We need a small tracked robot that drives itself along our vine rows and gathers data on disease, drought and weeds. At the moment people walk every block to look, and they find outbreaks late. Our growers' co-op will build and repair it with its own field-automation team, about five machines a year, so they must be able to make or reorder any spare quickly. Aim for €18,000 in parts per machine, instruments included.

It has to stay under 900 mm wide at every height and under 1.35 m long, and weigh no more than 160 kg, because it travels on our light trailers. It must climb 20 degrees, patrol at 0.6 m/s or better and turn on the spot at the row end. Keep the average ground pressure under 15 kPa. It carries 15 kg of instruments, with the camera about 1 m up and at least 50 mm of height adjustment. There is no mains out there. It must last an eight-hour day; stops to refill or swap something are fine, but the instruments have to stay up for half an hour meanwhile. The drives run on 48 V, like our other field machines. We only go out in dry weather, but there is still dust, mud and wet grass.

On the same pass it should mow a strip at least 250 mm wide down its middle, with the cut adjustable by at least 30 mm. If it touches something ahead, it must stop before it pushes hard. The blade must stand still within 2 seconds when the robot is stopped, lifted or tipped over.

The designer's answer:

**1. What the slope and the headland ask**

I take 1,500 N as the loaded weight.
- **Climbing 20°:** 1,500 × sin 20° = 513 N, plus about 210 N of rolling resistance at an assumed 0.15. That is 362 N per track.
- **Turning on the spot:** with 0.7 side grip and 484 mm of track on the ground, 0.7 × 1,500 × 0.484 / 4 = 127 Nm. Over the 550 mm between track centres this adds 231 N per track.
- **Both together:** about 600 N per track.
- **Structure:** a stalled track at 130 Nm, and the whole 1,500 N on one roller.

**2. A small pack, kept charged by a generator**

On level ground the tracks take about 7 A (225 N × 0.75 m/s at half efficiency), the mower 10 A and the electronics up to 10 A. Eight hours at 27 A and 48 V is 10.4 kWh. That needs eleven 20 Ah packs of 5.2 kg, which would bring the robot to about 170 kg. A generator alone stops the instruments at every refill.

I therefore use one pack, a 2 kW suitcase generator of 19.5 kg and a 30 A charger. With the engine off, the 960 Wh feed 480 W of electronics for about two hours.

**3. Drives that fit between the tracks**

- **Layout:** motor, brake and encoder are 212 mm long. Two in line with the sprockets need 424 mm, and the hull is 294 mm wide inside. Worm reducers turn the drive through a right angle, so both motors lie lengthwise. They are also catalogue parts, which suits the price.
- **Output:** 2.4 Nm × 40 × 0.7 = 67 Nm. At the sprocket's 95.5 mm pitch radius that is 700 N per track, against the 600 N needed. At 75 rpm and 600 mm per turn the robot does 0.75 m/s.
- **Shaft:** the 25 mm shaft of 42CrMo4 runs in self-aligning bearings on both sides of the sprocket. Under the keyway about 21 mm remains, so 130 Nm gives 71 MPa in shear. The belt's pull of about 1,500 N, 29 mm from the outer bearing, adds about 38 MPa in bending.
- **Alignment:** each reducer rides on its shaft, and a torque arm with a rubber bush ties it to the hull. So the reducers need no aligning.

**4. Short triangular tracks**

A sprocket at ground level would put its shaft about 110 mm up. The reducer reaches 95 mm below the shaft, so it would hang through the hull floor at 90 mm. I raise the shaft to 208 mm, and the track becomes a triangle. The price is a wrap of 79°, or about two teeth.

The belt is a bought 150 mm rubber loop with steel cores. Four rollers and an idler run between two 4 mm steel plates. With 1,500 N on one roller, each axle end carries 750 N at 11 mm from the plate's middle, which is about 11 MPa. The idler slides 40 mm back to release the track and 10 mm forward to take up stretch.

**5. A hull with one flat lid**

A tube frame with covers has many seams to seal. I fold floor and sides from one 3 mm steel sheet and weld a flat rim on top as an unbroken gasket seat. The 6 mm aluminium deck unscrews from above. Spacers stop the 4.8 mm foam at 3 mm. Ribs stiffen the walls behind the track-frame bolts. Air enters through filters in both sides, and a fan at the nose blows it out.

**6. Instruments above the generator**

Two 40 mm posts slide in sleeves on the side frames, so the shelf clears the generator. Spring pins set it at 0, 30 or 60 mm, and knobs clamp it. With 150 N at the shelf's front edge, tripled for bumps, the posts see 150 × 3 × 287 mm / 2 = 65 Nm each, or about 21 MPa across a hole for the spring pin.

**7. A mower that follows the ground**

There is no room for a mower motor under a floor 90 mm up, so the mower goes on the nose. Fixed there, its front edge would lie 443 mm ahead of the idler, and a 4° change of slope would use up its 30 mm of clearance. I hinge the hood low on the nose and let it float from 8° down to 30° up on two acetal skids.

The blade sweeps 300 mm. Two 20 mm spacers set the cut to 50, 70 or 90 mm. A pin can hold the deck up for loading and service.

**8. Stopping on contact, and stopping the blade**

- **Bumper:** it switches within 15 mm and gives by 110 mm, which leaves 95 mm. From 0.75 m/s the robot rolls 38 mm in 0.05 s and slides 41 mm at 0.7 grip.
- **Bumper's width:** 820 mm. Its straight front reaches 380 mm to each side, past the tracks at 350 mm and the odometer at 378 mm. One of 640 mm would miss 30 mm of each track and 58 mm on the odometer's side.
- **Downhill:** on a 20° descent the same stop takes about 129 mm. Beyond 5°, where it takes 85 mm, the controller therefore holds the speed to 0.6 m/s, which needs 88 mm at 20°.
- **Blade:** its spring brake stops 0.003 kg m² from 314 rad/s with 1 Nm in 0.94 s. It falls in when both skids leave the ground, or when the hull tilts beyond 25°.
- **Circuit:** stop button and bumper each use two channels of a safety relay, which drops contactor and brakes.

**9. Leads that cross moving parts**

Power climbs the left post and data the right. The blue data cable hangs in a slack loop beside its sleeve, so the shelf can rise. Leads pass the hull's walls in glands. The two beside the tracks turn down through elbows and are tied under stand-offs.

**10. Making five a year**

A wheel mould at, say, €8,000 would add €1,600 to each machine of the first year. So none of our own parts needs a mould or a die.
- **Laser, fold and weld:** hull, ribs, track plates and brackets in S235; mower hood in aluminium.
- **Saw and weld:** side frames, posts and shelf frame. Ends are cut square, and closed tubes get vent holes.
- **Turn:** nylon wheels, axles, shafts, hubs and bearing housings.
- **Laser:** sprockets in C45.
- **Print:** controller box and camera head in PA12.
- **Buy:** tracks, drives, generator, bumper, sensors and switches.

**11. Putting it together, and getting back in**

1. Weld and coat hull, side frames, shelf frame and mower hood.
2. Fit glands, fan and fuses, then stand-offs and inner track plates.
3. Lower the drives in, push the shafts through and fit the sprockets.
4. Fit the wheels, close with the outer plates, then fit the equipment tray.
5. Hook the tracks on and tension them to 800 N.
6. Fit battery and rear panel and wire the hull, then fit the deck with its side frames.
7. Strap the generator on; add shelf, instruments and mower.
8. Run the outside cables and test the stop circuit.

For service, the battery slides out behind the rear panel, and with the track off a roller drops from its slots once its bolts are slack.

**12. Check against the brief**

- **Width, 900 mm:** met. 820 mm over the bumper, about 840 mm with the router's side aerial.
- **Length, 1.35 m:** met, about 1.2 m.
- **Mass, 160 kg:** met by estimate. The budget is 122 kg, but my tally of the parts comes to about 140 kg. It holds only about 6 kg of instruments; with 15 kg it is about 149 kg, before petrol. Weigh the first machine.
- **20° climb and turning:** met by calculation on dry ground. Missed on wet grass: 20° needs a grip of tan 20° = 0.36 against the assumed 0.3, so the tracks need a tread with more bite. The tipping angle has to be worked out; grip, and whether the generator keeps running at that tilt, are to be tested.
- **0.6 m/s:** met on dry ground, with 0.75 m/s, and 0.6 m/s on descents of 5° to 10°, but for steeper descents. There 0.6 m/s leaves as little as 7 mm of the bumper's travel, on a guessed grip, and waits for the stopping test. Missed on wet grass, which is held to 0.5 m/s until that test.
- **Ground pressure, 15 kPa:** met. 1,500 / (2 × 0.15 × 0.484) = 10.3 kPa on average.
- **15 kg of instruments:** the posts hold by calculation, with 21 MPa, or 63 MPa if the hole's notch triples it, against 235 MPa for S235; plywood and welds are to be tested.
- **Camera at 1 m, 50 mm of adjustment:** met. The lens is at 1,006 mm and rises by 60 mm.
- **Eight hours:** to be tested. The level-ground balance closes at 27 A against 30 A; long climbs draw on the pack.
- **Half an hour on the pack:** met while it is at least a quarter full; a full pack lasts about two hours. The controller must call for the refill before the pack falls that low.
- **48 V drives:** met.
- **Dust, mud and wet grass:** sealing and filters to be tested.
- **Mowing 250 mm wide, cut adjustable by 30 mm:** met, 300 mm wide at 50, 70 or 90 mm.
- **Stop on contact:** partly missed. While mowing, the bumper misses what hangs higher than 110 mm, and with the deck latched up it misses what is lower than about 300 mm or higher than about 360 mm. A switching guard above the bumper must catch what hangs higher, up to the camera, without blinding the sensors; its stopping travel has to be worked out. With the deck latched up the robot mustn't drive itself, so the controller starts no run while the lift switch is on, and monitoring runs keep the deck down, with the blade braked. Stopping distance is to be tested, above all on steep descents and on wet grass. Until then the controller bars descents beyond 10°, where 0.6 m/s needs 66 mm. For wet grass the crew picks a setting before the run; it allows 0.5 m/s on the level, which needs 68 mm at an assumed 0.3 grip, and no descents at all.
- **Blade still in 2 s:** met by calculation when stopped or tipped over, about 1 s after the switches respond; missed when lifted by the rear or by one side. The hull can be lifted about 40 mm before the skids leave the ground and the blade is braked; lifted by its rear alone, it tilts to 25° first, and lifted by one side, it keeps the far skid down until it leans well over. A sprung feeler under the middle of the tail must brake the blade when the rear or a side lifts; its travel has to be tested over ruts.
- **€18,000:** not costed; the parts list has to be priced before release. Catalogue drives and tracks, and parts without tooling, serve it.
- **Spares:** our own need no tooling; delivery times of the bought ones aren't known and must be asked of the suppliers.
- **Driving itself and finding disease, drought and weeds:** not shown; steering and detection have to be tested in the rows.

These weak spots stay open. The drives lock without power, so a dead robot must be dragged or lifted by its nose eyes; it needs skates, or sprockets that uncouple. The tracks have no recoil spring; the load from a trapped stone has to be worked out, or a spring added. The shelf is open, so rain ends the work, as the brief allows.

The model that follows doesn't have the upper guard, the tail feeler and the tread with more bite yet. No robot is released without them, nor without the controller's limits for descents, for wet grass and for a latched deck.

design.py (build123d, millimetres) builds the pieces and their assembly, and ends with product, the parts list, where each made piece names the folder of its shop programs. Part 1 of 5:

FILE: design.py
"""Tracked vineyard monitoring robot. X is to the right, Y forward, Z up; the origin lies on the ground under the sprockets."""

import functools
import math

from build123d import *


# Fasteners. A screw with neither locknut nor lock washer goes in with medium thread locker
CLEAR = {3: 3.4, 4: 4.5, 5: 5.5, 6: 6.6, 8: 9, 10: 11}
PITCH = {3: 0.5, 4: 0.7, 5: 0.8, 6: 1, 8: 1.25, 10: 1.5, 12: 1.75}
HEXAGON = {5: (8, 3.5), 6: (10, 4), 8: (13, 5.3), 10: (16, 6.4), 12: (18, 7.5)}  # across flats, head height
NUT_HEIGHT = {5: (4.7, 6.2), 6: (5.2, 7), 8: (6.8, 9.2), 10: (8.4, 11.4), 12: (10.8, 10.8)}  # plain, with nylon insert
CAP_HEAD = {3: (5.5, 2.5), 4: (7, 3), 6: (10, 5), 8: (13, 6)}  # head, key
BUTTON_HEAD = {3: (5.7, 1.65, 2), 4: (7.6, 2.2, 2.5), 5: (9.5, 2.75, 3), 6: (10.5, 3.3, 4)}  # head, height, key
CLINCH = {3: (4.2, 6.3, 1.5), 4: (5.4, 7.9, 2), 5: (6.4, 8.7, 2), 6: (8.7, 11, 4)}  # hole, body, height
WASHER = {4: (4.3, 9, 0.8), 5: (5.3, 10, 1)}  # bore, outside, thickness
LARGE_WASHER = {6: (6.4, 18, 1.6), 8: (8.4, 24, 2), 10: (10.5, 30, 2.5)}
WELD_NUT = {8: (14, 6.5), 10: (17, 8), 12: (19, 10)}  # across flats, height
LOCK_WASHER = {6: (6.5, 10.8, 1.8), 8: (8.7, 13.5, 2), 10: (10.7, 16.6, 2)}  # wedge-locking pairs
SINK_D = 13.44  # head of an ISO 10642 M6
GLAND_PLAY, GLAND_LENGTH, GLAND_NUT_T = 0.3, 25, 5  # a gland's sealing ring and insert aren't drawn
GLAND = {16: (19, 21.2, 15.2, 8), 20: (24, 26, 19, 12)}  # by thread: across flats, cap, neck, bore

# Tracks: 150 wide, 24 links of 60
TRACK_X, TRACK_W, LINKS, LINK_PITCH, TEETH = 275, 150, 24, 60, 10
CORD_DEPTH, TREAD_ROOT, TREAD_TOP = 5, 7, 15  # inner face, groove floor and tread, from the cords
GROOVE_W, NOTCH_W, NOTCH_LENGTH, TREAD_SLIT = 6, 16, 14, 3
CORE_D, CORE_IN = 16, 4  # a forged steel core in each link, inside the cords; the sprocket drives it
POCKET_W, POCKET_FLOOR = 16, 3  # room for a tooth between two cores
HORN_W, HORN_H, HORN_ROOT, HORN_TIP = 9, 14, 24, 10  # a guide horn at each end of a core
DRIVE_Z = 208
PITCH_R = TEETH * LINK_PITCH / math.tau

# Wheels
WHEEL_D, WHEEL_W, WHEEL_CORE_D, WHEEL_GROOVE, WHEEL_BORE = 100, 86, 64, 38, 41
WHEEL_Z = WHEEL_D / 2 + CORD_DEPTH + TREAD_TOP
ROLLER_Y = [-182 + 110 * k for k in range(4)]
IDLER_Y = 302
WHEEL_BEARING = (20, 47, 14, 28.6)  # 6204-2RS: bore, outside, width, inner ring
TOLERANCE_RING = (46.98, 49, 14)  # its waves keep their grip while wet nylon grows by 0.3
WHEEL_SEAT_D, WHEEL_SEAT_DEPTH, AXLE_SEAT_D, AXLE_D, SHIM_T = 48.96, 14.3, 19.99, 25, 2
AXLE_FLATS, AXLE_SPIGOT, FLAT_RELIEF, SLOT_PLAY, SLOT_R = 16, 3.5, 0.5, 0.4, 4  # the flats stand in slots of the plates
END_THREAD, END_DEPTH = 10, 23  # tapped ends of axles, ties and shafts

# Track frames
PLATE_T, FRAME_GAP = 4, WHEEL_W + 2 * SHIM_T
INNER_X, OUTER_X = TRACK_X - FRAME_GAP / 2, TRACK_X + FRAME_GAP / 2  # the plates' facing sides
PLATE_END_R, PLATE_NOSE_R, APEX_R, NOTCH_R = 32, 18, 70, 56  # the horns of a slack track pass over the nose
TIES = [(-125, 150), (120, 132), (120, 185), (205, 135)]
RIB, RIB_Z0, RIB_TOP = (40, 18), 97, 215  # inside the hull, behind the ties
TIE_FLATS, STAND_OFF_D = 22, 35
MUD_WINDOWS = [(-127, 78, 32), (-17, 86, 40), (93, 82, 36), (163, 128, 40)]  # y, z, diameter
INNER_WINDOWS = [(-72, 142, 40), (52, 128, 40)]  # here the outer plate is shut, and guards the sprocket
LEAD_AT, LEAD_HOLE, LEAD_D = (-127, 112), 9, 5  # where the odometer's lead crosses the frame
TENSION_BACK, TENSION_ON = 40, 10  # back to slacken the track, on to take up its stretch; it is set to 800 N, over half the peak pull
BLOCK_L, BLOCK_H, BLOCK_T, SLIDE_PLAY = 32, 25, 18, 0.8
IDLER_SPIGOT = PLATE_T + SLIDE_PLAY
ANCHOR_Y, ANCHOR_T, ANCHOR_H, ANCHOR_W, TENSION_OFFSET, TENSION_THREAD, TENSION_LENGTH = 238, 12, 25, 28, 14, 12, 80

# Hull. Bearing housings, stand-offs, the buffers' bushes, fan outlet and tilt switch are bedded on it in flange sealant, which closes their screw holes
HULL_W, HULL_T, HULL_R, HULL_REAR, HULL_FRONT, HULL_Z0 = 300, 3, 3, -233, 360, 90
DECK_TOP, DECK_T = 300, 6
GASKET_T, GASKET_GAP, GASKET_BAND, GASKET_SPACER = 4.8, 3, (12, 8), (8.5, 16)  # bands: across the deck, round the window
HULL_TOP = DECK_TOP - DECK_T - GASKET_GAP
RIM_Z = HULL_TOP - HULL_T
WALL_X = HULL_W / 2
STAND_OFF_L = INNER_X - PLATE_T - WALL_X
PANEL_TOP, PANEL_T, PANEL_R = 245, 3, 8
TAIL_KNEE = HULL_REAR + RIM_Z - PANEL_TOP  # the tail slopes at 45 degrees
RIM_REAR = TAIL_KNEE - HULL_T
FLANGE_X, LIP, FLANGE_BOLT_X = 185, 25, 170
DECK_SCREWS = [(s * FLANGE_BOLT_X, y) for s in (-1, 1) for y in (-170, -40, 130, 335)]  # flush, and painted with the deck
DECK_EARTH, BACKPLATE_EARTH = (-185, 376), (31, 0)
PANEL_SCREWS = [(x, z) for x in (-130, 130) for z in (105, 228)]
WINDOW = (280, 100, 168)  # behind the rear panel: width, height, z
SIDE_GLANDS = [(-1, -170, 245), (-1, -170, 208), (1, -170, 208)]  # side, y, z
ELBOWS, ELBOW_R, ELBOW_LEAN, ELBOW_CAP = (1, 2), 15, 20, 20  # these two turn their leads down along the hull, clear of the tracks
LEAD_TIE_X, LEAD_TURN = 188, 250  # where each lead is tied under the rear stand-off, and the degrees round it from ahead
NOSE_GLANDS = [(-128, 255), (128, 255), (85, 255), (95, 190)]
CHARGE_GLAND = (-110, 190)  # M20
DRAINS, DRAIN_D = [(0, -212), (0, 300)], 4

# Cooling: air comes in through both sides, over the battery; it passes reducers, motors and drivers, and a fan blows it out at the nose
INLET, INLET_AT, INLET_RIM = (88, 48), (-103, 250), 6  # cut-out; y, z
FAN, FAN_DEPTH, FAN_BORE, FAN_Z, LOUVRE_T = 120, 38, 114, 160, 8
FAN_SCREWS = [(x, z) for x in (-52.5, 52.5) for z in (-52.5, 52.5)]

# Track drives: worm reducer size 50 with an input flange for a 90 servo frame
WORM_CENTRES, REDUCER_W, REDUCER_HUB, REDUCER_HALF, REDUCER_DROP, RATIO = 50, 85, 92, 60, 84, 40
REDUCER_GAP, SPIGOT_D, FLANGE_D, FLANGE_PCD, FLANGE_THREAD = 20, 70, 100, 85, 11
REDUCER_X = WALL_X - HULL_T - REDUCER_GAP - REDUCER_W / 2
REDUCER_FACE = REDUCER_X + REDUCER_W / 2
# A reducer rides on its shaft, and only a torque arm with a rubber bush ties it to the hull
ARM_L, ARM_ANGLE, ARM_T, ARM_EYE, ARM_PAD_D = 100, 125, 4, (28, 36, 14), 40  # angle: from upright toward the rear; eye: bore, outside, length
ARM_AT = (-ARM_L * math.sin(math.radians(ARM_ANGLE)), DRIVE_Z + ARM_L * math.cos(math.radians(ARM_ANGLE)))
MOTOR_Y, MOTOR_Z = 80, DRIVE_Z - WORM_CENTRES
INPUT_W, INPUT_T, INPUT_SPIGOT, INPUT_PCD, MOTOR_SHAFT = 90, 10, 80, 100, (19, 40, 6)  # shaft: diameter, length, key
MOTOR_D, MOTOR_L, BRAKE_L, ENCODER_L = 82, 140, 45, 27
SHAFT_BEARING = (25, 52, 18, 33)  # 2205-2RS, self-aligning
SEAL = (30, 47, 7)  # it runs on a hardened and ground sleeve
HOUSING_T, HOUSING_L, HOUSING_BOSS, HOUSING_PILOT, PILOT_L, HOUSING_WEB, HOUSING_SEAT_D = 8, 25, 62, 56, 2.5, 44, 51.99  # seat: 52 K7
SHAFT_D, SHAFT_SEAT_D, COLLAR_D = 24.98, 25.01, 32  # 25 f7, and 25 k6 under the inner bearing
COLLAR_X0, COLLAR_X1 = WALL_X + HOUSING_L, 245
INNER_BEARING_X, OUTER_BEARING_X = COLLAR_X0 - SHAFT_BEARING[2], OUTER_X - HOUSING_L
SLEEVE_X = REDUCER_X + REDUCER_HUB / 2
SHAFT_X0, SHAFT_X1 = SLEEVE_X - REDUCER_HUB + 0.5, OUTER_BEARING_X + SHAFT_BEARING[2] - 0.5
KEY_W, KEY_H, KEY_L, KEY_FLOOR, KEYWAY_TOP = 8, 7, 45, 8.5, 15.8  # DIN 6885 A
KEY_X = [REDUCER_X, 269]
SPROCKET_T, SPROCKET_PCD, SPROCKET_BOLTS, SPROCKET_WINDOW = 10, 70, 5, (66, 30)  # windows: radius, diameter
SEAT_R, FLANK_ANGLE, TIP_PLAY = 9.5, 15, 1
HUB_D, HUB_FLANGE_D, HUB_FLANGE_T = 45, 87, 10
HUB_L = OUTER_BEARING_X - SHIM_T - COLLAR_X1  # the shim behind the hub is picked to leave the shaft 0.1 of end play
HUB_SEAT = TRACK_X - SPROCKET_T / 2 - COLLAR_X1
END_WASHER_T = 4
BRIDGE_H, BRIDGE_SPAN, BRIDGE_W, BRIDGE_SCREW, ODOMETER_D, ODOMETER_L = 36, 70, 30, 54, 18, 30

# Rear panel fittings, as x and z
STOP_AT, ROCKER_AT, BUTTONS_AT, METER_AT, BOX_AT = (-117, 142), (-117, 197), [(-73, 202), (-73, 140)], (-39, 181), (64, 183)
STOP_HOLE, ROCKER_HOLE, BUTTON_HOLE = 22.3, (22.2, 30.2), 12.2
METER_HOOD, METER, METER_SCREW = (34, 33, 24), (24, 10, 12), 10
BOX, BOX_WALL, BOX_FOOT, BOX_GASKET_T = (160, 72, 27), 2.4, (6, 2), 3  # feet: diameter, height
BOX_SCREWS = [(-41, 30), (-4, 30), (-65, -30), (65, -30)]
BOARD, BOARD_AT, BOARD_LIFT = (116, 48, 1.6), (-18, 0), 7
BOARD_HOLES = [(-32, 20), (-32, -20), (54, 20), (54, -20)]
BOARD_PLUGS = {"supply": (47, 8), "safety": (26.5, 18.5), "contactor": (-22, 18.5), "left brake": (-10, 18.5), "right brake": (2, 18.5), "blade brake": (14, 18.5), "drivers": (-16, -18.5), "inertial unit": (0, -18.5),
               "ground": (17, -18.5), "odometer": (34, -18.5), "start": (47, -1.5), "lift": (22, -10), "receiver": (47, -10)}  # pin 1 of each
BOX_WIRES, BOX_WIRES_D, METER_WIRE_D, GROMMET_LIP = (55, -5), 28, 6, (2, 1.5)  # lip: width, thickness
BOX_PLUG, PLUG_SUNK, BOX_AERIAL, AERIAL_LEAN = (-65, 14), 10, (70, 18), 15  # plug, aerial: x, and out from the panel
BOX_LEAD, BOX_LEAD_D = (-50, 5), 2.4  # where the receiver's red lead enters, sealed with silicone
MICRO_B = (6.85, 1.8, 5.4)  # nose of a USB Micro-B plug

# Inside the hull
BATTERY, BATTERY_REAR, BATTERY_Z, THIN_T = (230, 125, 90), -192, 120, 2  # it slides out through the window
EAR, EAR_X, EAR_Z = (276, 30), 130, 185  # across both ears, height
HOOP_PLAY, HOOP_GAP, HOOP_L, BATTERY_TRAY_W = 1.5, 0.5, 47, 244  # beside and above the pack
PULL, PULL_Z = (110, 26, 9), 137  # its handle: span, reach, bar
SHIELD, SHIELD_X, BATTERY_PAD = (78, 122), 76, (50, 37)
SHIELD_Y = BATTERY_REAR + BATTERY[1] + GASKET_GAP
BATTERY_PLUG, BATTERY_NOSE, BATTERY_PLUG_Z = (44, 48, 22), (36, 20, 10), 179
CHARGE_PLUG, CHARGE_NOSE, CHARGE_X = (28, 36, 18), (22, 12, 10), -52
FUSE, FUSE_X, FUSE_Y, FUSE_Z, FUSE_BRACKET = ((0, 0), (30, 70, 28), [(0, -22), (0, 22)]), 16, -14, 165, (60, 25, 205)  # bracket: width, foot, top
TRAY_Z, TRAY_T, TRAY_Y0, TRAY_Y1, TRAY_PLAY = 225, 4, 100, 330, 2
TRAY_LUG, TRAY_SCREW_X = (18, 30, 6), 136
TRAY_SCREWS = [(s * TRAY_SCREW_X, y) for s in (-1, 1) for y in (120, 300)]
# centre, size and fixing holes of each unit
DRIVER = ((-34, 172), (190, 130, 50), [(x, y) for x in (-80, 80) for y in (-50, 50)])
CONTACTOR = ((100, 135), (50, 50, 42), [(-16, 0), (16, 0)])
CONVERTER = ((-91, 288), (74, 74, 30), [(-27, 0), (27, 0)])
MOWER_DRIVER = ((0, 288), (80, 60, 28), [(-30, 0), (30, 0)])
INERTIAL_UNIT = ((95, 288), (45, 45, 20), [(-15, 0), (15, 0)])
SAFETY_RELAY = ((104, 204), (70, 68, 24), [(-26, 0), (26, 0)])
TRAY_UNITS = [DRIVER, CONTACTOR, CONVERTER, MOWER_DRIVER, INERTIAL_UNIT, SAFETY_RELAY]
TILT_SWITCH = ((0, 268), (60, 30, 20), [(-20, 0), (20, 0)])  # on the nose: x and z

# Deck and side frames
DECK_W, DECK_REAR, DECK_FRONT, DECK_WAIST, DECK_WING = 540, -267, 390, 390, 149
DECK_MID = (DECK_REAR + DECK_FRONT) / 2
SPARE_HOLES, STRAP_SLOT = [(178, -212), (145, -237), (167, -254)], (175, -118, 34, 6)
FRAME_X, TUBE_WALL, TUBE_R = 234, 2, 3
RAIL, RAIL_REAR, RAIL_TOP = (45, 30), -239, 480
LEG, LEG_Y = 35, [-202, 2 * DECK_MID + 202]
FOOT, FOOT_BOLT = (50, 112, 4), 42
CABLE_TIE, CABLE_TIE_Z, TIED_AT = (4.8, 1.2), (348, 415), -21  # width and thickness; the tied cable lies off the leg's rear left corner
POST_TIE_Z, SLEEVE_TIE_Z, LEAD_TIE_Y, CHARGE_LEAD_D = 656, 497, (70, 240), 12
SLEEVE, SLEEVE_TOP, POST, POST_Y = 45, 630, 40, -17.5
KNOB_Z, KNOB_D, KNOB_X, POST_STEP, POST_HOLE = 605, 36, 283, 30, 8
INDEX_D, INDEX_REACH, INDEX_STROKE, INDEX_THREAD = 6, 5, 6, 12  # a spring pin in front of each sleeve
BEARER_BOLTS, ACCESS_D, CROSS, VENT_D = (40, 210), 12, (35, 25), 4  # the frame under the shelf
T_NUT, T_NUT_SEAT, T_NUT_RECESS = (7.5, 7, 19, 1.3), 20, 1.5  # barrel, its length, flange, its thickness

# Shelf and what it carries
SHELF_TOP, SHELF_T, SHELF_W, SHELF_REAR, SHELF_FRONT, SHELF_REAR_W, SHELF_CORNER = 900, 9, 660, -143, 270, 368, -12
SHELF_UNDER = SHELF_TOP - SHELF_T
SHELF_SLOT = (192, -78, 70, 26)
COMPUTER = ((175, 136), (292, 262, 142), [(x, y) for x in (-110, 110) for y in (-90, 90)])
ROUTER = ((-255, 62), (140, 150, 32), [(-52, -45), (52, 45)])
CHARGER = ((-35, 126), (90, 280, 45), [(0, -90), (0, 90)])
POWER_BRICK = ((-125, 95), (70, 150, 36), [(0, -55), (0, 55)])
ANTENNA = ((-278, 212), (60, 82, 22), [(0, -25), (0, 25)])
LIGHT_SENSOR = ((-170, 218), (44, 30, 22), [(-12, 0), (12, 0)])
SHELF_UNITS = [COMPUTER, ROUTER, CHARGER, POWER_BRICK, ANTENNA, LIGHT_SENSOR]
RECEIVER_AT, RECEIVER = (-288, 30), (45, 60, 14)
AERIALS = [(-49, (-0.36, 0.1, 0.93)), (-22, (-0.42, 0.1, 0.9)), (19, (-0.08, -0.5, 0.86))]  # x on the router, direction
AERIAL_L, AERIAL_STUB, AERIAL_Z = 195, 16, 14
PORTS, POWER_PORT, BARREL = [(10, 110), (36, 93), (-18, 84), (-110, 50)], (-18, 102), (7.4, 9, 13, 26)  # on the computer's back: x, z; barrel plug: nose and grip
PORT_DEPTH, PLUG_NOSE, PLUG_GRIP, BLUE_GRIP_L, PLUG_SEAL = 8, (12, 5, 9), (18, 10, 24), 36, 1.25
CLIMATE_Y = 550  # ahead of the generator, in the air that it draws in
LIDAR_PLATE, LIDAR_Z, LIDAR_Y, LIDAR_SCREW, ARM_FRONT = (70, 210, 4), 750, 470, 25, 410
RADAR_LIP, RADAR_TILT = 40, 25  # the plate's end is bent down, and the radar under it looks over the mower at the ground ahead
RADAR = ((0, 25), (90, 20, 36), [(-22, 0), (22, 0)])  # on that lip
MAST, MAST_Y, MAST_TOP, MAST_BOLT_Z = 35, 300, 952, 932
CAMERA, CAMERA_Z, CLIP, CLIP_X, CAMERA_SCREW_X = (200, 32, 33), 990, (30, 44, 6), 28, 16
CAMERA_SLOT, NECK_LEVER = 12, (62, 14)  # lever: reach, and height over the mast
BREAKER_BOX, BREAKER_Z, BREAKER_SCREWS = (84, 174, 54), 792, [(x, z) for x in (-33, 33) for z in (-78, 78)]

# Generator
GEN_HALF, GEN_REAR, GEN_FRONT, GEN_CORNER, GEN_WALL = 181, -88, 400, 52, 3
GEN_Y, GEN_HALF_L = (GEN_REAR + GEN_FRONT) / 2, (GEN_FRONT - GEN_REAR) / 2
GEN_Z0, GEN_BELLY, GEN_SHOULDER, GEN_TOP = 312, 380, 665, 795
GEN_CROWN, GEN_TUCK = (84, 165), (45, 32)  # how far sides and ends draw in, above and below
HANDLE = [(212, 690, 96, 52), (190, 750, 80, 50), (150, 812, 58, 42), (85, 838, 54, 38), (0, 843, 54, 38)]  # from the middle, z, width, depth
GRILLE, GRILLE_Z, MESH, MESH_PITCH = (250, 335, 16), 517, (200, 296), (18, 11)
EXHAUST_AT, EXHAUST_D = (24, 472), 26
FILLER_AT, SOCKET_AT, SOCKET_D = (-75, 137), (50, 85), 39  # the filler lies ahead of the shelf
GEN_BASE_HALF, GEN_FOOT_X, GEN_FOOT_Y, GEN_FOOT_D = 102, 100, 172, 100
GEN_COVER = (210, 385, 30, 577)  # side covers: length, height, y from the middle, z
STRAP, HOOK, RATCHET, RATCHET_Z = (25, 1.5), (30, 2.5, 8, 30), (36, 22, 100), 400  # hook: width, thickness, lip, height

# Mower. It is hinged low on the nose and floats on two skids. What passes under its front passes under blade and flap too; what is higher meets the contact edge
MOWER_Y, HOOD_HALF, HOOD_TOP, HOOD_T, HOOD_R = 570, 175, 114, 3, 4
HOOD_REAR, HOOD_FRONT, REAR_EDGE, FRONT_EDGE, SIDE_EDGE, SIDE_FLAT = MOWER_Y - HOOD_HALF, MOWER_Y + HOOD_HALF, 45, 30, 12, (570, 690)
# Relay and brakes take 0.05 s, so from 0.75 m/s the robot rolls 38 and slides 41. The foam switches within 15, and gives by 110
EDGE, EDGE_NOSE_R, EDGE_RAIL = (820, 80, 165), (10, 30), (15, 50)  # contact edge, across tracks and odometer: length, height, depth; its nose below and above; rail: depth, height
EDGE_WING, EDGE_SCREW_X = (200, 20), (-150, -50, 50, 150)  # ahead of the tracks its underside rises: from x, by so much
EDGE_Z = FRONT_EDGE + EDGE[1] - EDGE_RAIL[1] / 2
FLAP, FLAP_PLAY, FLAP_STRIP_H, FLAP_Z = (260, 74, 3), 2, 14, 97  # behind it the rear wall is open up to the hull's floor
FLAP_SCREWS = [(55 * k, FLAP_Z) for k in range(-2, 3)]
SKID_T, SKID_TOP, SKID_ENDS, SOLE, SKID_RAMP, SKID_TAIL = 12, 63, (470, 741), (625, 685), 25, (34, 48)  # ramp: degrees; tail: from z, to z
SKID_PIVOT, SKID_GUIDE, SKID_DROP, SKID_BUSH, SKID_PLAY = (723, 45), (615, 30), 8, (6.5, 12, 13), 0.4  # drop: degrees; bush: bore, outside, length
SKID_BOLTS = [SKID_GUIDE, SKID_PIVOT]
SKID_SWITCH, SKID_SWITCH_Y, SKID_PLUNGER = (30, 40, 16), 678, (7, 9, 4)  # plunger: diameter, reach, stroke; it opens 2 out, when the hood's front has risen by 7
PLUNGER_SPARE = 1  # of its stroke is left when the skid stands on its bushes, so that the switch carries no load
SKID_SWITCH_SCREWS = [(SKID_SWITCH_Y + d, 98) for d in (-10, 10)]
HINGE, FLOAT, HINGE_BUSH = (378, 75), (-8, 30), (10.5, 16, 10)  # y, z; degrees down and up; bore, outside, length
CHEEK_T, CHEEK_REAR, TOW_EYE, LUG_T, LUG_R, LUG_PLAY, LUG_FRONT = 5, 325, (380, 215, 20), 8, 16, 0.4, 442  # tow eye: y, z, bore
CHEEK_NECK, LUG_FOOT, LUG_HORN = (368, 118), (500, 6), 9  # neck: y, z; foot on the hood: front end, height there; degrees across the tip of the horn
LIFT_AT, LIFT_SWITCH = (372, 140), (12, 45)
LIFT_FLAGS, FLAG_R = (71, 101), (53, 76, 108)  # about the hinge: the edges of the front and the rear flag; root, rear tip, front tip
BUFFER_D, BUFFER_R = 40, 98  # a rubber ring on each cheek ends the float both ways: diameter, distance from the hinge
BUFFER_HALF = math.degrees(math.asin(BUFFER_D / 2 / BUFFER_R))
BUFFER_ANGLE = LIFT_FLAGS[0] + FLOAT[1] + BUFFER_HALF
BUFFER_AT = (HINGE[0] + BUFFER_R * math.cos(math.radians(BUFFER_ANGLE)), HINGE[1] + BUFFER_R * math.sin(math.radians(BUFFER_ANGLE)))
LATCH_AT, LATCH_THREAD, LATCH_PIN, LATCH_STROKE, LATCH_HOLE = (423, 153), 16, 8, 6, 9.5  # holds the deck fully up for loading and service
MOWER_MOTOR, MOWER_BRAKE, MOWER_PCD, MOWER_SPIGOT, MOWER_SHAFT = (90, 100), (76, 30), 70, 40, (14, 5, 13)  # shaft: diameter, key, shoulder
BLADE, BLADE_EDGE, BLADE_BEVEL, BLADE_BOLT = (300, 50, 3), 85, 30, 21
CUT_HEIGHT, CUT_STEP = 70, 20  # 50 with both spacers above the blade, 90 with both below
BLADE_HUB = (28, 2 * CUT_STEP + BLADE[2] + 7.5, 56, 8)  # boss, length, flange, its thickness; the boss ends 0.5 inside the lower spacer
SPACER_BORE = BLADE_HUB[0] + 0.2

RIGHT, LEFT, FORE, AFT, UP, DOWN = (1, 0, 0), (-1, 0, 0), (0, 1, 0), (0, -1, 0), (0, 0, 1), (0, 0, -1)
ON = (Align.CENTER, Align.CENTER, Align.MIN)
UNDER = (Align.CENTER, Align.CENTER, Align.MAX)
CUT = Mode.SUBTRACT


def ring_of(pcd, count=4, start=45):
    """Points of a bolt circle."""
    turns = [math.radians(start + 360 * k / count) for k in range(count)]
    return [(pcd / 2 * math.cos(a), pcd / 2 * math.sin(a)) for a in turns]


def fixings(units):
    """The fixing holes of several units, on the plate that carries them."""
    return [(cx + x, cy + y) for (cx, cy), _, holes in units for x, y in holes]


def bent_strip(path, t, r, plane):
    """The section of a folded sheet. One face follows path, the metal lies to its left, r is the inner radius."""
    points = [Vector(*p) for p in path]
    ways = [(b - a).normalized() for a, b in zip(points, points[1:])]
    lefts = [Vector(-w.Y, w.X) for w in ways]
    others = [p + (a + b) * (t / (1 + a.dot(b))) for p, a, b in zip(points, lefts[:1] + lefts, lefts + lefts[-1:])]
    with BuildSketch(plane) as strip:
        Polygon(*others[::-1], *points, align=None)
        for k in range(1, len(points) - 1):
            turns_left = ways[k - 1].cross(ways[k]).Z > 0
            for corner, radius in ((points[k], r + t * turns_left), (others[k], r + t * (not turns_left))):
                fillet(strip.vertices().sort_by_distance(corner)[0], radius)
    return strip.sketch


def turned(outline):
    """Half the section of a round piece, from (diameter, z) points."""
    with BuildSketch(Plane.XZ) as half:
        Polygon(*[(d / 2, z) for d, z in outline], align=None)
    return half.sketch


def tube_section(w, h):
    with BuildSketch() as section:
        RectangleRounded(w, h, TUBE_R)
        RectangleRounded(w - 2 * TUBE_WALL, h - 2 * TUBE_WALL, TUBE_R - TUBE_WALL, mode=CUT)
    return section.sketch


# ---------------------------------------------------------------- hull and deck


def make_hull_tub():
    """Floor and sides in one fold-up. Its origin is the robot's."""
    path = [(-WALL_X, RIM_Z), (-WALL_X, HULL_Z0), (WALL_X, HULL_Z0), (WALL_X, RIM_Z)]
    with BuildPart() as tub:
        extrude(bent_strip(path, HULL_T, HULL_R, Plane.XZ.offset(-HULL_REAR)), HULL_FRONT - HULL_REAR, dir=FORE)
        with BuildSketch(Plane.YZ):
            Polygon((HULL_REAR, PANEL_TOP), (TAIL_KNEE, RIM_Z), (HULL_REAR, RIM_Z), align=None)
            with Locations((0, DRIVE_Z)):
                Circle(HOUSING_PILOT / 2 + 0.15)
                with Locations(*ring_of(FLANGE_PCD)):
                    Circle(CLEAR[8] / 2)
            with Locations(*TIES, ARM_AT, BUFFER_AT):
                Circle(CLEAR[10] / 2)
            with Locations(INLET_AT):
                RectangleRounded(*INLET, 2)
        extrude(amount=WALL_X, both=True, mode=CUT)
        for side, y, z in SIDE_GLANDS:
            with Locations(Plane.YZ.offset(side * WALL_X) * Pos(y, z)):
                Cylinder((16 + GLAND_PLAY) / 2, 4 * HULL_T, mode=CUT)
        with Locations(*[(x, y, HULL_Z0) for x, y in DRAINS]):
            Cylinder(DRAIN_D / 2, HULL_T, align=ON, mode=CUT)
    return tub.part


def make_hull_rim():
    """One flat frame, welded on sides, nose and tail: an unbroken seat for the deck's gasket"""
    length = HULL_FRONT - RIM_REAR
    with BuildPart() as rim:
        with BuildSketch():
            with Locations((0, RIM_REAR + length / 2)):
                RectangleRounded(2 * FLANGE_X, length, 6)
                RectangleRounded(HULL_W - 2 * HULL_T, length - 2 * LIP, 3, mode=CUT)
            with Locations(*DECK_SCREWS):
                Circle(CLINCH[6][0] / 2, mode=CUT)
        extrude(amount=HULL_T)
    return rim.part


def make_hull_tail():
    """Rear wall with the window for battery and fuses, and the slope above it."""
    floor = HULL_Z0 + HULL_T
    path = [(TAIL_KNEE, RIM_Z), (HULL_REAR, PANEL_TOP), (HULL_REAR, floor)]
    with BuildPart() as tail:
        extrude(bent_strip(path, HULL_T, HULL_R, Plane.YZ), WALL_X - HULL_T, both=True)
        fillet(tail.edges().filter_by(Axis.Y).group_by(Axis.Z)[0], HULL_R)
        with BuildSketch(Plane.XZ.offset(-HULL_REAR)):
            with Locations((0, WINDOW[2])):
                RectangleRounded(*WINDOW[:2], 6)
            with Locations(*PANEL_SCREWS):
                Circle(CLINCH[5][0] / 2)
        extrude(amount=-HULL_T, mode=CUT)
    return tail.part


def make_hull_nose():
    """Front wall, which carries fan and tilt switch; x across, y up"""
    with BuildPart() as nose:
        with BuildSketch() as wall:
            with Locations((0, RIM_Z)):
                Rectangle(HULL_W - 2 * HULL_T, RIM_Z - HULL_Z0 - HULL_T, align=(Align.CENTER, Align.MAX))
            fillet(wall.vertices().group_by(Axis.Y)[0], HULL_R)
            with Locations((0, FAN_Z)):
                Circle(FAN_BORE / 2, mode=CUT)
                with Locations(*FAN_SCREWS):
                    Circle(CLEAR[4] / 2, mode=CUT)
            for d, places in ((16, NOSE_GLANDS), (20, [CHARGE_GLAND])):
                with Locations(*places):
                    Circle((d + GLAND_PLAY) / 2, mode=CUT)
            with Locations(*fixings([TILT_SWITCH])):
                Circle(CLEAR[4] / 2, mode=CUT)
        extrude(amount=HULL_T)
    return nose.part


def make_torque_pad():
    """Doubles the hull's wall under the nut of a torque arm"""
    with BuildPart() as pad:
        Cylinder(ARM_PAD_D / 2, HULL_T, align=ON)
        Cylinder(CLEAR[10] / 2, HULL_T, align=ON, mode=CUT)
    return pad.part


RIB_Y = sorted({y for y, _ in TIES})


def make_hull_rib(y):
    """A channel welded inside the wall behind the ties at y; it leads the moment of a track frame to floor and tray"""
    half, depth = RIB[0] / 2, RIB[1]
    with BuildPart() as rib:
        extrude(bent_strip([(-half, depth), (-half, 0), (half, 0), (half, depth)], HULL_T, HULL_R, Plane.YZ.offset(RIB_Z0)), RIB_TOP - RIB_Z0, dir=RIGHT)
        with Locations(*[(z, 0) for tie_y, z in TIES if tie_y == y]):
            Cylinder(CLEAR[10] / 2, HULL_T, align=ON, mode=CUT)
    return rib.part


def make_deck_gasket():
    """Closed-cell EPDM foam, squeezed from 4.8 to 3; its holes keep the spacers"""
    length = HULL_FRONT - RIM_REAR
    with BuildPart() as gasket:
        with BuildSketch():
            with Locations((0, RIM_REAR + length / 2)):
                RectangleRounded(2 * FLANGE_X, length, 6)
                RectangleRounded(HULL_W, length - 2 * GASKET_BAND[0], 6, mode=CUT)
            with Locations(*DECK_SCREWS):
                Circle(GASKET_SPACER[1] / 2, mode=CUT)
        extrude(amount=GASKET_T)
    return gasket.part


def make_panel_gasket():
    """The same foam, round the window and the four screws"""
    with BuildPart() as gasket:
        with BuildSketch():
            with Locations((0, WINDOW[2])):
                RectangleRounded(WINDOW[0] + 2 * GASKET_BAND[1], WINDOW[1] + 2 * GASKET_BAND[1], 6 + GASKET_BAND[1])
            with Locations(*PANEL_SCREWS):
                Circle(GASKET_SPACER[1] / 2 + 4)
                Circle(GASKET_SPACER[1] / 2, mode=CUT)
            with Locations((0, WINDOW[2])):
                RectangleRounded(*WINDOW[:2], 6, mode=CUT)
        extrude(amount=GASKET_T)
    return gasket.part


def make_gasket_spacer():
    """Lets a screw clamp metal on metal, and sets the squeeze of the foam"""
    with BuildPart() as spacer:
        Cylinder(GASKET_SPACER[1] / 2, GASKET_GAP, align=ON)
        Cylinder(GASKET_SPACER[0] / 2, GASKET_GAP, align=ON, mode=CUT)
    return spacer.part


def make_deck():
    """The lid of the hull; it comes off upward, with the side frames on it. Its waist clears the tops of the tracks."""
    length = DECK_FRONT - DECK_REAR
    with BuildPart() as deck:
        with BuildSketch() as plan:
            with Locations((0, DECK_MID)):
                RectangleRounded(DECK_W, length, 12)
                with GridLocations(DECK_W, 0, 2, 1):
                    RectangleRounded(DECK_W - DECK_WAIST, length - 2 * DECK_WING, 22, mode=CUT)
            fillet([v for v in plan.vertices() if abs(v.X) > DECK_W / 2 - 1 and abs(v.Y - DECK_MID) < length / 2 - DECK_WING + 1], 8)
            for s in (-1, 1):
                with Locations(*[(s * FRAME_X, y + d) for y in LEG_Y for d in (-FOOT_BOLT, FOOT_BOLT)]):
                    Circle(CLEAR[8] / 2, mode=CUT)
                with Locations(*[(s * x, y) for x, y in SPARE_HOLES]):
                    Circle(CLEAR[6] / 2, mode=CUT)
                with Locations((s * STRAP_SLOT[0], STRAP_SLOT[1])):
                    SlotOverall(*STRAP_SLOT[2:], rotation=90, mode=CUT)
            with Locations(DECK_EARTH):
                Circle(5 / 2, mode=CUT)
        extrude(amount=DECK_T)
        with Locations(*[(x, y, DECK_T) for x, y in DECK_SCREWS]):
            CounterSinkHole(CLEAR[6] / 2, SINK_D / 2, counter_sink_angle=90)
    return deck.part


def make_rear_panel():
    """Drawn as seen from behind: x across, y up."""
    with BuildPart() as panel:
        with BuildSketch():
            with Locations((0, (HULL_Z0 + PANEL_TOP) / 2)):
                RectangleRounded(HULL_W, PANEL_TOP - HULL_Z0, PANEL_R)
            with Locations(*PANEL_SCREWS):
                Circle(CLEAR[5] / 2, mode=CUT)
            with Locations(STOP_AT):
                Circle(STOP_HOLE / 2, mode=CUT)
            with Locations(ROCKER_AT):
                Rectangle(*ROCKER_HOLE, mode=CUT)
            with Locations(*BUTTONS_AT):
                Circle(BUTTON_HOLE / 2, mode=CUT)
            with Locations(METER_AT):
                Circle(METER_WIRE_D / 2, mode=CUT)
                with Locations((-METER_SCREW, -6), (METER_SCREW, -6)):
                    Circle(CLEAR[3] / 2, mode=CUT)
            with Locations(BOX_AT):
                with Locations(BOX_WIRES):
                    Circle(BOX_WIRES_D / 2, mode=CUT)
                with Locations(*BOX_SCREWS, *[(BOARD_AT[0] + x, y) for x, y in BOARD_HOLES]):
                    Circle(CLINCH[3][0] / 2, mode=CUT)
        extrude(amount=PANEL_T)
    return panel.part


def plug_outline(grow):
    with BuildSketch() as outline:
        RectangleRounded(PLUG_GRIP[0] + 2 * grow, PLUG_GRIP[1] + 2 * grow, 3 + grow)
    return outline.sketch


def make_controller_box():
    """A cover over the interface board. Four feet stand on the rear panel, and its rim sinks into the gasket."""
    w, h, depth = BOX
    foot, rim = BOX_FOOT
    with BuildPart() as box:
        with BuildSketch(Plane.XY.offset(rim)):
            RectangleRounded(w, h, 4)
        extrude(amount=depth - rim)
        chamfer(box.edges().group_by(Axis.Z)[-1], 1)
        with BuildSketch():
            RectangleRounded(w - 2 * BOX_WALL, h - 2 * BOX_WALL, 2)
        extrude(amount=depth - BOX_WALL, mode=CUT)
        with Locations(*[(x, y, rim) for x, y in BOX_SCREWS]):
            Cylinder(4.5, depth - rim - 1, align=ON)
            Cylinder(foot / 2, rim, align=UNDER)
        with Locations(*[(x, y, depth) for x, y in BOX_SCREWS]):
            CounterBoreHole(CLEAR[3] / 2, 3.1, 2)
        with BuildSketch(Plane.XZ.offset(-h / 2)):
            with Locations(BOX_PLUG):
                add(plug_outline(PLUG_SEAL))
            with Locations(BOX_AERIAL):
                Circle(3.2)
            with Locations(BOX_LEAD):
                Circle(BOX_LEAD_D / 2)
        extrude(amount=BOX_WALL, mode=CUT)
    return box.part


def make_box_gasket():
    """A foam mat under the controller box, squeezed from 3 to 2"""
    with BuildPart() as gasket:
        with BuildSketch():
            RectangleRounded(*BOX[:2], 4)
            with Locations(*BOX_SCREWS, *[(BOARD_AT[0] + x, y) for x, y in BOARD_HOLES]):
                Circle(BOX_FOOT[0] / 2, mode=CUT)
            with Locations(BOX_WIRES):
                Circle(BOX_WIRES_D / 2 + GROMMET_LIP[0] + 0.3, mode=CUT)
        extrude(amount=BOX_GASKET_T)
    return gasket.part


def make_interface_board():
    """Switches contactor and brakes behind the safety relay, and talks to drivers and sensors"""
    with BuildPart() as board:
        with BuildSketch():
            Rectangle(*BOARD[:2])
            with Locations(*BOARD_HOLES):
                Circle(1.6, mode=CUT)
        extrude(amount=BOARD[2])
    return board.part


def make_meter_hood():
    """Holds the battery voltmeter face up."""
    w, h, depth = METER_HOOD
    with BuildPart() as hood:
        with BuildSketch():
            Trapezoid(w, h, 86, rotation=180)
        extrude(amount=depth)
        fillet(hood.edges().filter_by_position(Axis.Z, 1, depth), 2.5)
        with Locations((0, h / 2 - METER[1] / 2, depth / 2)):
            Box(METER[0] + 0.3, METER[1], METER[2] + 0.3, mode=CUT)
        with Locations((0, 1.5, 0)):
            Box(METER_WIRE_D, 12, depth / 2 + 3, align=ON, mode=CUT)
        Cylinder(METER_WIRE_D / 2 + GROMMET_LIP[0] + 0.3, GROMMET_LIP[1] + 0.3, align=ON, mode=CUT)
        with Locations((-METER_SCREW, -6), (METER_SCREW, -6)):
            Cylinder(1.15, 11, align=ON, mode=CUT)
    return hood.part


def make_battery_tray():
    """Welded on the floor; it lifts the pack to the sill of the window. Top face at z = 0"""
    drop = HULL_Z0 + HULL_T - BATTERY_Z
    with BuildPart() as tray:
        extrude(bent_strip([(SHIELD_Y, drop), (SHIELD_Y, 0), (BATTERY_REAR, 0), (BATTERY_REAR, drop)], THIN_T, THIN_T, Plane.YZ), BATTERY_TRAY_W / 2, both=True)
    return tray.part


def make_battery_hoop():
    """Welded on the tray; the pack slides freely under it, and its ears are screwed to the two flanges at y = 0"""
    half, top = BATTERY[0] / 2 + HOOP_PLAY + THIN_T, BATTERY[2] + HOOP_GAP + THIN_T
    with BuildPart() as hoop:
        extrude(bent_strip([(half, 0), (half, top), (-half, top), (-half, 0)], THIN_T, THIN_T, Plane.XZ.offset(-2 * THIN_T)), HOOP_L - 2 * THIN_T, dir=FORE)
        flange = bent_strip([(half - THIN_T, HOOP_L), (half - THIN_T, 0), (EAR[0] / 2, 0)], THIN_T, THIN_T, Plane.XY.offset(EAR_Z - BATTERY_Z))
        for section in (flange, flange.mirror(Plane.YZ)):
            extrude(section, EAR[1] / 2, both=True)
        with Locations(*[Plane.XZ * Pos(s * EAR_X, EAR_Z - BATTERY_Z) for s in (-1, 1)]):
            Cylinder(CLINCH[5][0] / 2, 2 * THIN_T, mode=CUT)
    return hoop.part


def make_heat_shield():
    """Welded to the battery tray, between the pack and a reducer; the fuses are reached between the two"""
    with BuildPart() as shield:
        with BuildSketch() as plate:
            Rectangle(*SHIELD, align=(Align.CENTER, Align.MIN))
            fillet(plate.vertices().group_by(Axis.Y)[-1], 8)
        extrude(amount=THIN_T)
    return shield.part


def make_battery_pad():
    """Foam on a heat shield; only the pack's screws squeeze it, from 4.8 to 3"""
    with BuildPart() as pad:
        with BuildSketch():
            RectangleRounded(*BATTERY_PAD, 5)
        extrude(amount=GASKET_T)
    return pad.part


def make_fuse_bracket():
    """Welded on the floor between the reducers; both fuses face the window"""
    w, foot, top = FUSE_BRACKET
    floor = HULL_Z0 + HULL_T
    with BuildPart() as bracket:
        extrude(bent_strip([(FUSE_Y, top), (FUSE_Y, floor), (FUSE_Y + foot, floor)], HULL_T, HULL_R, Plane.YZ), w / 2, both=True)
        with Locations(*[Plane.XZ.offset(-FUSE_Y) * Pos(s * FUSE_X + x, FUSE_Z + z) for s in (-1, 1) for x, z in FUSE[2]]):
            Cylinder(CLEAR[4] / 2, 2 * HULL_T, mode=CUT)
    return bracket.part


def make_equipment_tray():
    """Carries the power electrics above the motors, in the cooling air; top face at z = 0"""
    with BuildPart() as tray:
        with BuildSketch():
            with Locations((0, (TRAY_Y0 + TRAY_Y1) / 2)):
                RectangleRounded(HULL_W - 2 * (HULL_T + TRAY_PLAY), TRAY_Y1 - TRAY_Y0, 6)
            with Locations(*fixings(TRAY_UNITS)):
                Circle(CLEAR[4] / 2, mode=CUT)
            with Locations(*TRAY_SCREWS):
                Circle(CLEAR[6] / 2, mode=CUT)
        extrude(amount=-TRAY_T)
    return tray.part


LUG_HOLE = WALL_X - HULL_T - TRAY_SCREW_X


def make_tray_lug():
    """Welded to the hull's wall at x = 0; the tray lands on four of them"""
    with BuildPart() as lug:
        Box(*TRAY_LUG, align=(Align.MIN, Align.CENTER, Align.MAX))
        with Locations((LUG_HOLE, 0)):
            Hole(5 / 2)
    return lug.part


# ---------------------------------------------------------------- running gear


def tangent_turns(circles):
    """For circles (y, z, r) in anticlockwise order: the direction of the outward normal of the straight run after each."""
    turns = []
    for (y0, z0, r0), (y1, z1, r1) in zip(circles, circles[1:] + circles[:1]):
        turns.append(math.atan2(z1 - z0, y1 - y0) - math.acos((r0 - r1) / math.hypot(y1 - y0, z1 - z0)))
    return turns


def loop_round(circles, grow=0.0):
    """The wire that a band takes round the circles; it starts on top of the first."""
    turns = tangent_turns(circles)
    on = lambda circle, a: (circle[0] + (circle[2] + grow) * math.cos(a), circle[1] + (circle[2] + grow) * math.sin(a))
    with BuildLine() as loop:
        for k, circle in enumerate(circles):
            start = turns[k - 1] if k else math.pi / 2
            ThreePointArc(on(circle, start), on(circle, start + (turns[k] - start) % math.tau / 2), on(circle, turns[k]))
            Line(on(circle, turns[k]), on(circles[(k + 1) % len(circles)], turns[k]))
        ThreePointArc(on(circles[0], turns[-1]), on(circles[0], turns[-1] + (math.pi / 2 - turns[-1]) % math.tau / 2), on(circles[0], math.pi / 2))
    return Wire(loop.edges())


CORDS = [(0, DRIVE_Z, PITCH_R), (ROLLER_Y[0], WHEEL_Z, WHEEL_D / 2 + CORD_DEPTH), (IDLER_Y, WHEEL_Z, WHEEL_D / 2 + CORD_DEPTH)]


def band(inner, outer):
    with BuildSketch() as section:
        add(Face(loop_round(CORDS, outer)))
        add(Face(loop_round(CORDS, inner)), mode=CUT)
    return section.sketch


def stations(count):
    """Planes evenly spaced along the cords: x along the track, z outward."""
    cords = loop_round(CORDS)
    first = cords.param_at_point((0, DRIVE_Z + PITCH_R, 0))
    planes = []
    for k in range(count):
        u = (first + k / count) % 1
        point, way = cords.position_at(u), cords.tangent_at(u)
        out = Vector(way.Y, -way.X)
        planes.append(Plane(point, way, out if out.dot(point - Vector(0, DRIVE_Z / 2)) > 0 else -out))
    return planes

def make_track():
    """Drawn from the side: x forward, y up. Rubber, steel cords and cores are one solid"""
    half, edge = TRACK_W / 2 + 1, TRACK_W / 2 - NOTCH_LENGTH
    flank = [(NOTCH_W / 2, -half), (NOTCH_W / 2, -edge - 4), (GROOVE_W / 2, -edge), (GROOVE_W / 2, edge), (NOTCH_W / 2, edge + 4), (NOTCH_W / 2, half)]
    with BuildPart() as track:
        extrude(band(-CORD_DEPTH, TREAD_TOP), TRACK_W / 2, both=True)
        extrude(band(TREAD_TOP - 3, TREAD_TOP + 1), TREAD_SLIT / 2, both=True, mode=CUT)
        with BuildSketch(*[p.offset(TREAD_ROOT) for p in stations(2 * LINKS)]):
            Polygon(*flank, *[(-x, -y) for x, y in flank], align=None)
        extrude(amount=TREAD_TOP, mode=CUT)
        extrude(band(-CORD_DEPTH - 1, POCKET_FLOOR), POCKET_W / 2, both=True, mode=CUT)
        links = [Plane(p.origin, p.x_dir, p.x_dir.cross(p.z_dir)) for p in stations(LINKS)]
        with BuildSketch(*[p.offset(s * (POCKET_W + HORN_W) / 2) for p in links for s in (-1, 1)]):
            root, tip = HORN_ROOT / 2, HORN_TIP / 2
            Polygon((-tip, -CORD_DEPTH - HORN_H), (tip, -CORD_DEPTH - HORN_H), (root, -CORD_DEPTH), (root, 0), (-root, 0), (-root, -CORD_DEPTH), align=None)
        extrude(amount=HORN_W / 2, both=True)
        with BuildSketch(*links):
            with Locations((0, -CORE_IN)):
                Circle(CORE_D / 2)
        extrude(amount=POCKET_W / 2, both=True)
    return track.part


def plate_outline():
    """What the inner and outer track plates share: x forward, y up. A roller drops out of its slots when its bolts are slack."""
    ends = [(0, DRIVE_Z, APEX_R), (ROLLER_Y[0], WHEEL_Z, PLATE_END_R), (IDLER_Y - TENSION_BACK, WHEEL_Z, PLATE_END_R), (IDLER_Y + TENSION_ON, WHEEL_Z, PLATE_NOSE_R)]
    with BuildSketch() as plate:
        add(Face(loop_round(ends)))
        with Locations(*TIES):
            Circle(CLEAR[10] / 2, mode=CUT)
        with Locations(*[(y, WHEEL_Z + WHEEL_BEARING[0] / 2) for y in ROLLER_Y]):
            RectangleRounded(AXLE_FLATS + SLOT_PLAY, 2 * PLATE_END_R, SLOT_R, align=(Align.CENTER, Align.MAX), mode=CUT)
        with Locations((IDLER_Y + (TENSION_ON - TENSION_BACK) / 2, WHEEL_Z)):
            RectangleRounded(WHEEL_BEARING[0] + TENSION_ON + TENSION_BACK, AXLE_FLATS + SLOT_PLAY, SLOT_R, mode=CUT)
        for y, z, d in [*MUD_WINDOWS, (*LEAD_AT, LEAD_HOLE)]:
            with Locations((y, z)):
                Circle(d / 2, mode=CUT)
    return plate.sketch


def make_outer_track_plate():
    """Carries the wheel axles and the outer bearing of the drive shaft"""
    with BuildPart() as plate:
        with BuildSketch():
            add(plate_outline())
            with Locations((0, DRIVE_Z)):
                Circle(HOUSING_PILOT / 2 + 0.15, mode=CUT)
                with Locations(*ring_of(FLANGE_PCD)):
                    Circle(CLEAR[8] / 2, mode=CUT)
                with Locations((-BRIDGE_SCREW, 0), (BRIDGE_SCREW, 0)):
                    Circle(4 / 2, mode=CUT)
        extrude(amount=PLATE_T)
    return plate.part


def make_inner_track_plate():
    """Its notch lets the drive shaft in with bearing and housing"""
    with BuildPart() as plate:
        with BuildSketch() as outline:
            add(plate_outline())
            with Locations((0, DRIVE_Z)):
                Circle(NOTCH_R, mode=CUT)
                Rectangle(4 * APEX_R, 2 * APEX_R, align=(Align.CENTER, Align.MIN), mode=CUT)
            fillet(outline.vertices().group_by(Axis.Y)[-1], 5)
            for y, z, d in INNER_WINDOWS:
                with Locations((y, z)):
                    Circle(d / 2, mode=CUT)
        extrude(amount=PLATE_T)
    return plate.part


def make_stand_off():
    """Holds a track frame off the hull."""
    with BuildPart() as stand_off:
        Cylinder(STAND_OFF_D / 2, STAND_OFF_L, align=ON)
        chamfer(stand_off.edges().filter_by(GeomType.CIRCLE), 0.5)
        Cylinder(CLEAR[10] / 2, STAND_OFF_L, align=ON, mode=CUT)
    return stand_off.part


def tapped_end():
    """The blind M10 hole in a face at z = 0, down to the drill's point."""
    core, drilled = END_THREAD - PITCH[END_THREAD], END_DEPTH + 5
    return turned([(0, 0), (END_THREAD, 0), (END_THREAD, -END_DEPTH), (core, -END_DEPTH), (core, -drilled), (0, -drilled - 0.3 * core)])


def make_frame_tie():
    """Hexagon bar that keeps the two plates of a track frame apart"""
    half, corners = FRAME_GAP / 2, TIE_FLATS + 4
    with BuildPart() as tie:
        with BuildSketch():
            RegularPolygon(TIE_FLATS / 2, 6, major_radius=False)
        extrude(amount=half, both=True)
        end = [(0, half), (TIE_FLATS - 1, half), (corners, half - 2.5)]
        revolve(turned(end + [(d, -z) for d, z in end[::-1]]), Axis.Z, mode=Mode.INTERSECT)
        for flip in (0, 180):
            revolve(Rot(flip, 0, 0) * Pos(0, 0, half) * tapped_end(), Axis.Z, mode=CUT)
    return tie.part


def make_wheel():
    """Twin-rim roller and idler; the horns of the track run in its groove"""
    half, seat = WHEEL_W / 2, WHEEL_W / 2 - WHEEL_SEAT_DEPTH
    end = [(WHEEL_CORE_D, WHEEL_GROOVE / 2), (WHEEL_D, WHEEL_GROOVE / 2), (WHEEL_D, half - 2), (WHEEL_D - 4, half), (WHEEL_SEAT_D + 2, half), (WHEEL_SEAT_D, half - 1), (WHEEL_SEAT_D, seat), (WHEEL_BORE, seat)]
    with BuildPart() as wheel:
        revolve(turned(end + [(d, -z) for d, z in end[::-1]]), Axis.Z)
    return wheel.part


def make_wheel_axle(spigot=AXLE_SPIGOT):
    """Fixed axle; its shoulders space the two bearings, and the flats on its ends keep it from turning"""
    half = FRAME_GAP / 2 + spigot
    with BuildPart() as axle:
        Cylinder(AXLE_SEAT_D / 2, 2 * half)
        chamfer(axle.edges().filter_by(GeomType.CIRCLE), 0.5)
        Cylinder(AXLE_D / 2, WHEEL_W - 2 * WHEEL_BEARING[2])
        with GridLocations(0, AXLE_FLATS + AXLE_D, 1, 2):
            with Locations((0, 0, -half), (0, 0, half)):
                Box(AXLE_D, AXLE_D, 2 * (spigot + FLAT_RELIEF), mode=CUT)
        for flip in (0, 180):
            revolve(Rot(flip, 0, 0) * Pos(0, 0, half) * tapped_end(), Axis.Z, mode=CUT)
    return axle.part


def make_idler_axle():
    """Its flats stand through the plates, so that it slides with its bolts tight"""
    return make_wheel_axle(IDLER_SPIGOT)


def make_slide_block():
    """Bolted on one end of the idler axle; the tension screw bears on it"""
    with BuildPart() as block:
        Box(BLOCK_L, BLOCK_H, BLOCK_T, align=UNDER)
        Hole(CLEAR[10] / 2)
    return block.part


def make_tension_anchor():
    """The nut of a tension screw, welded to the plate"""
    with BuildPart() as anchor:
        Box(ANCHOR_W, ANCHOR_T, ANCHOR_H)
        Cylinder(TENSION_THREAD / 2, ANCHOR_T, rotation=(90, 0, 0), mode=CUT)
    return anchor.part


def make_sprocket():
    """Ten seats that carry and drive the steel cores of the track"""
    rim, seat = PITCH_R + POCKET_FLOOR - TIP_PLAY, PITCH_R - CORE_IN - CORE_D / 2 + SEAT_R
    lean = math.radians(FLANK_ANGLE)
    foot = (seat - SEAT_R * math.sin(lean), SEAT_R * math.cos(lean))
    top = (rim + 1, foot[1] + (rim + 1 - foot[0]) * math.tan(lean))
    with BuildPart() as sprocket:
        with BuildSketch() as disc:
            Circle(rim)
            with PolarLocations(seat, TEETH):
                Circle(SEAT_R, mode=CUT)
            with PolarLocations(0, TEETH):
                Polygon((foot[0], -foot[1]), (top[0], -top[1]), top, foot, align=None, mode=CUT)
            fillet([v for v in disc.vertices() if abs(math.hypot(v.X, v.Y) - rim) < 0.01 and min(abs(v.Y), rim - v.X) > 0.01], 3)
            Circle(HUB_D / 2 + 0.15, mode=CUT)
            with Locations(*ring_of(SPROCKET_PCD, SPROCKET_BOLTS, 36)):
                Circle(CLEAR[8] / 2, mode=CUT)
            with PolarLocations(SPROCKET_WINDOW[0], TEETH, 180 / TEETH):
                Circle(SPROCKET_WINDOW[1] / 2, mode=CUT)
        extrude(amount=SPROCKET_T)
    return sprocket.part


def make_sprocket_hub():
    """Bore 25 H7 with a DIN 6885 keyway"""
    bore, flange = SHAFT_BEARING[0], HUB_SEAT - HUB_FLANGE_T
    outline = [(bore + 1, 0), (HUB_D - 1, 0), (HUB_D, 0.5), (HUB_D, flange), (HUB_FLANGE_D, flange), (HUB_FLANGE_D, HUB_SEAT), (HUB_D, HUB_SEAT), (HUB_D, HUB_L - 0.5), (HUB_D - 1, HUB_L), (bore, HUB_L), (bore, 0.5)]
    with BuildPart() as hub:
        revolve(turned(outline), Axis.Z)
        Box(KEYWAY_TOP, KEY_W, HUB_L, align=(Align.MIN, Align.CENTER, Align.MIN), mode=CUT)
        with Locations(*ring_of(SPROCKET_PCD, SPROCKET_BOLTS, 36)):
            Cylinder(8 / 2, HUB_L, align=ON, mode=CUT)
    return hub.part


def make_drive_shaft():
    """From the reducer's hollow output to the outer bearing; z counts from the robot's middle"""
    outline = [(0, SHAFT_X0), (SHAFT_D - 2, SHAFT_X0), (SHAFT_D, SHAFT_X0 + 1), (SHAFT_D, INNER_BEARING_X - 1), (SHAFT_SEAT_D, INNER_BEARING_X), (SHAFT_SEAT_D, COLLAR_X0), (COLLAR_D, COLLAR_X0),
               (COLLAR_D, COLLAR_X1), (SHAFT_D, COLLAR_X1), (SHAFT_D, SHAFT_X1 - 1), (SHAFT_D - 2, SHAFT_X1), (0, SHAFT_X1)]
    with BuildPart() as shaft:
        revolve(turned(outline), Axis.Z)
        for end in (Pos(0, 0, SHAFT_X0) * Rot(180, 0, 0), Pos(0, 0, SHAFT_X1)):
            revolve(end * tapped_end(), Axis.Z, mode=CUT)
        with BuildSketch(Plane.YZ.offset(KEY_FLOOR)):
            with Locations(*[(0, x) for x in KEY_X]):
                SlotOverall(KEY_L, KEY_W, rotation=90)
        extrude(amount=KEY_H, mode=CUT)
    return shaft.part
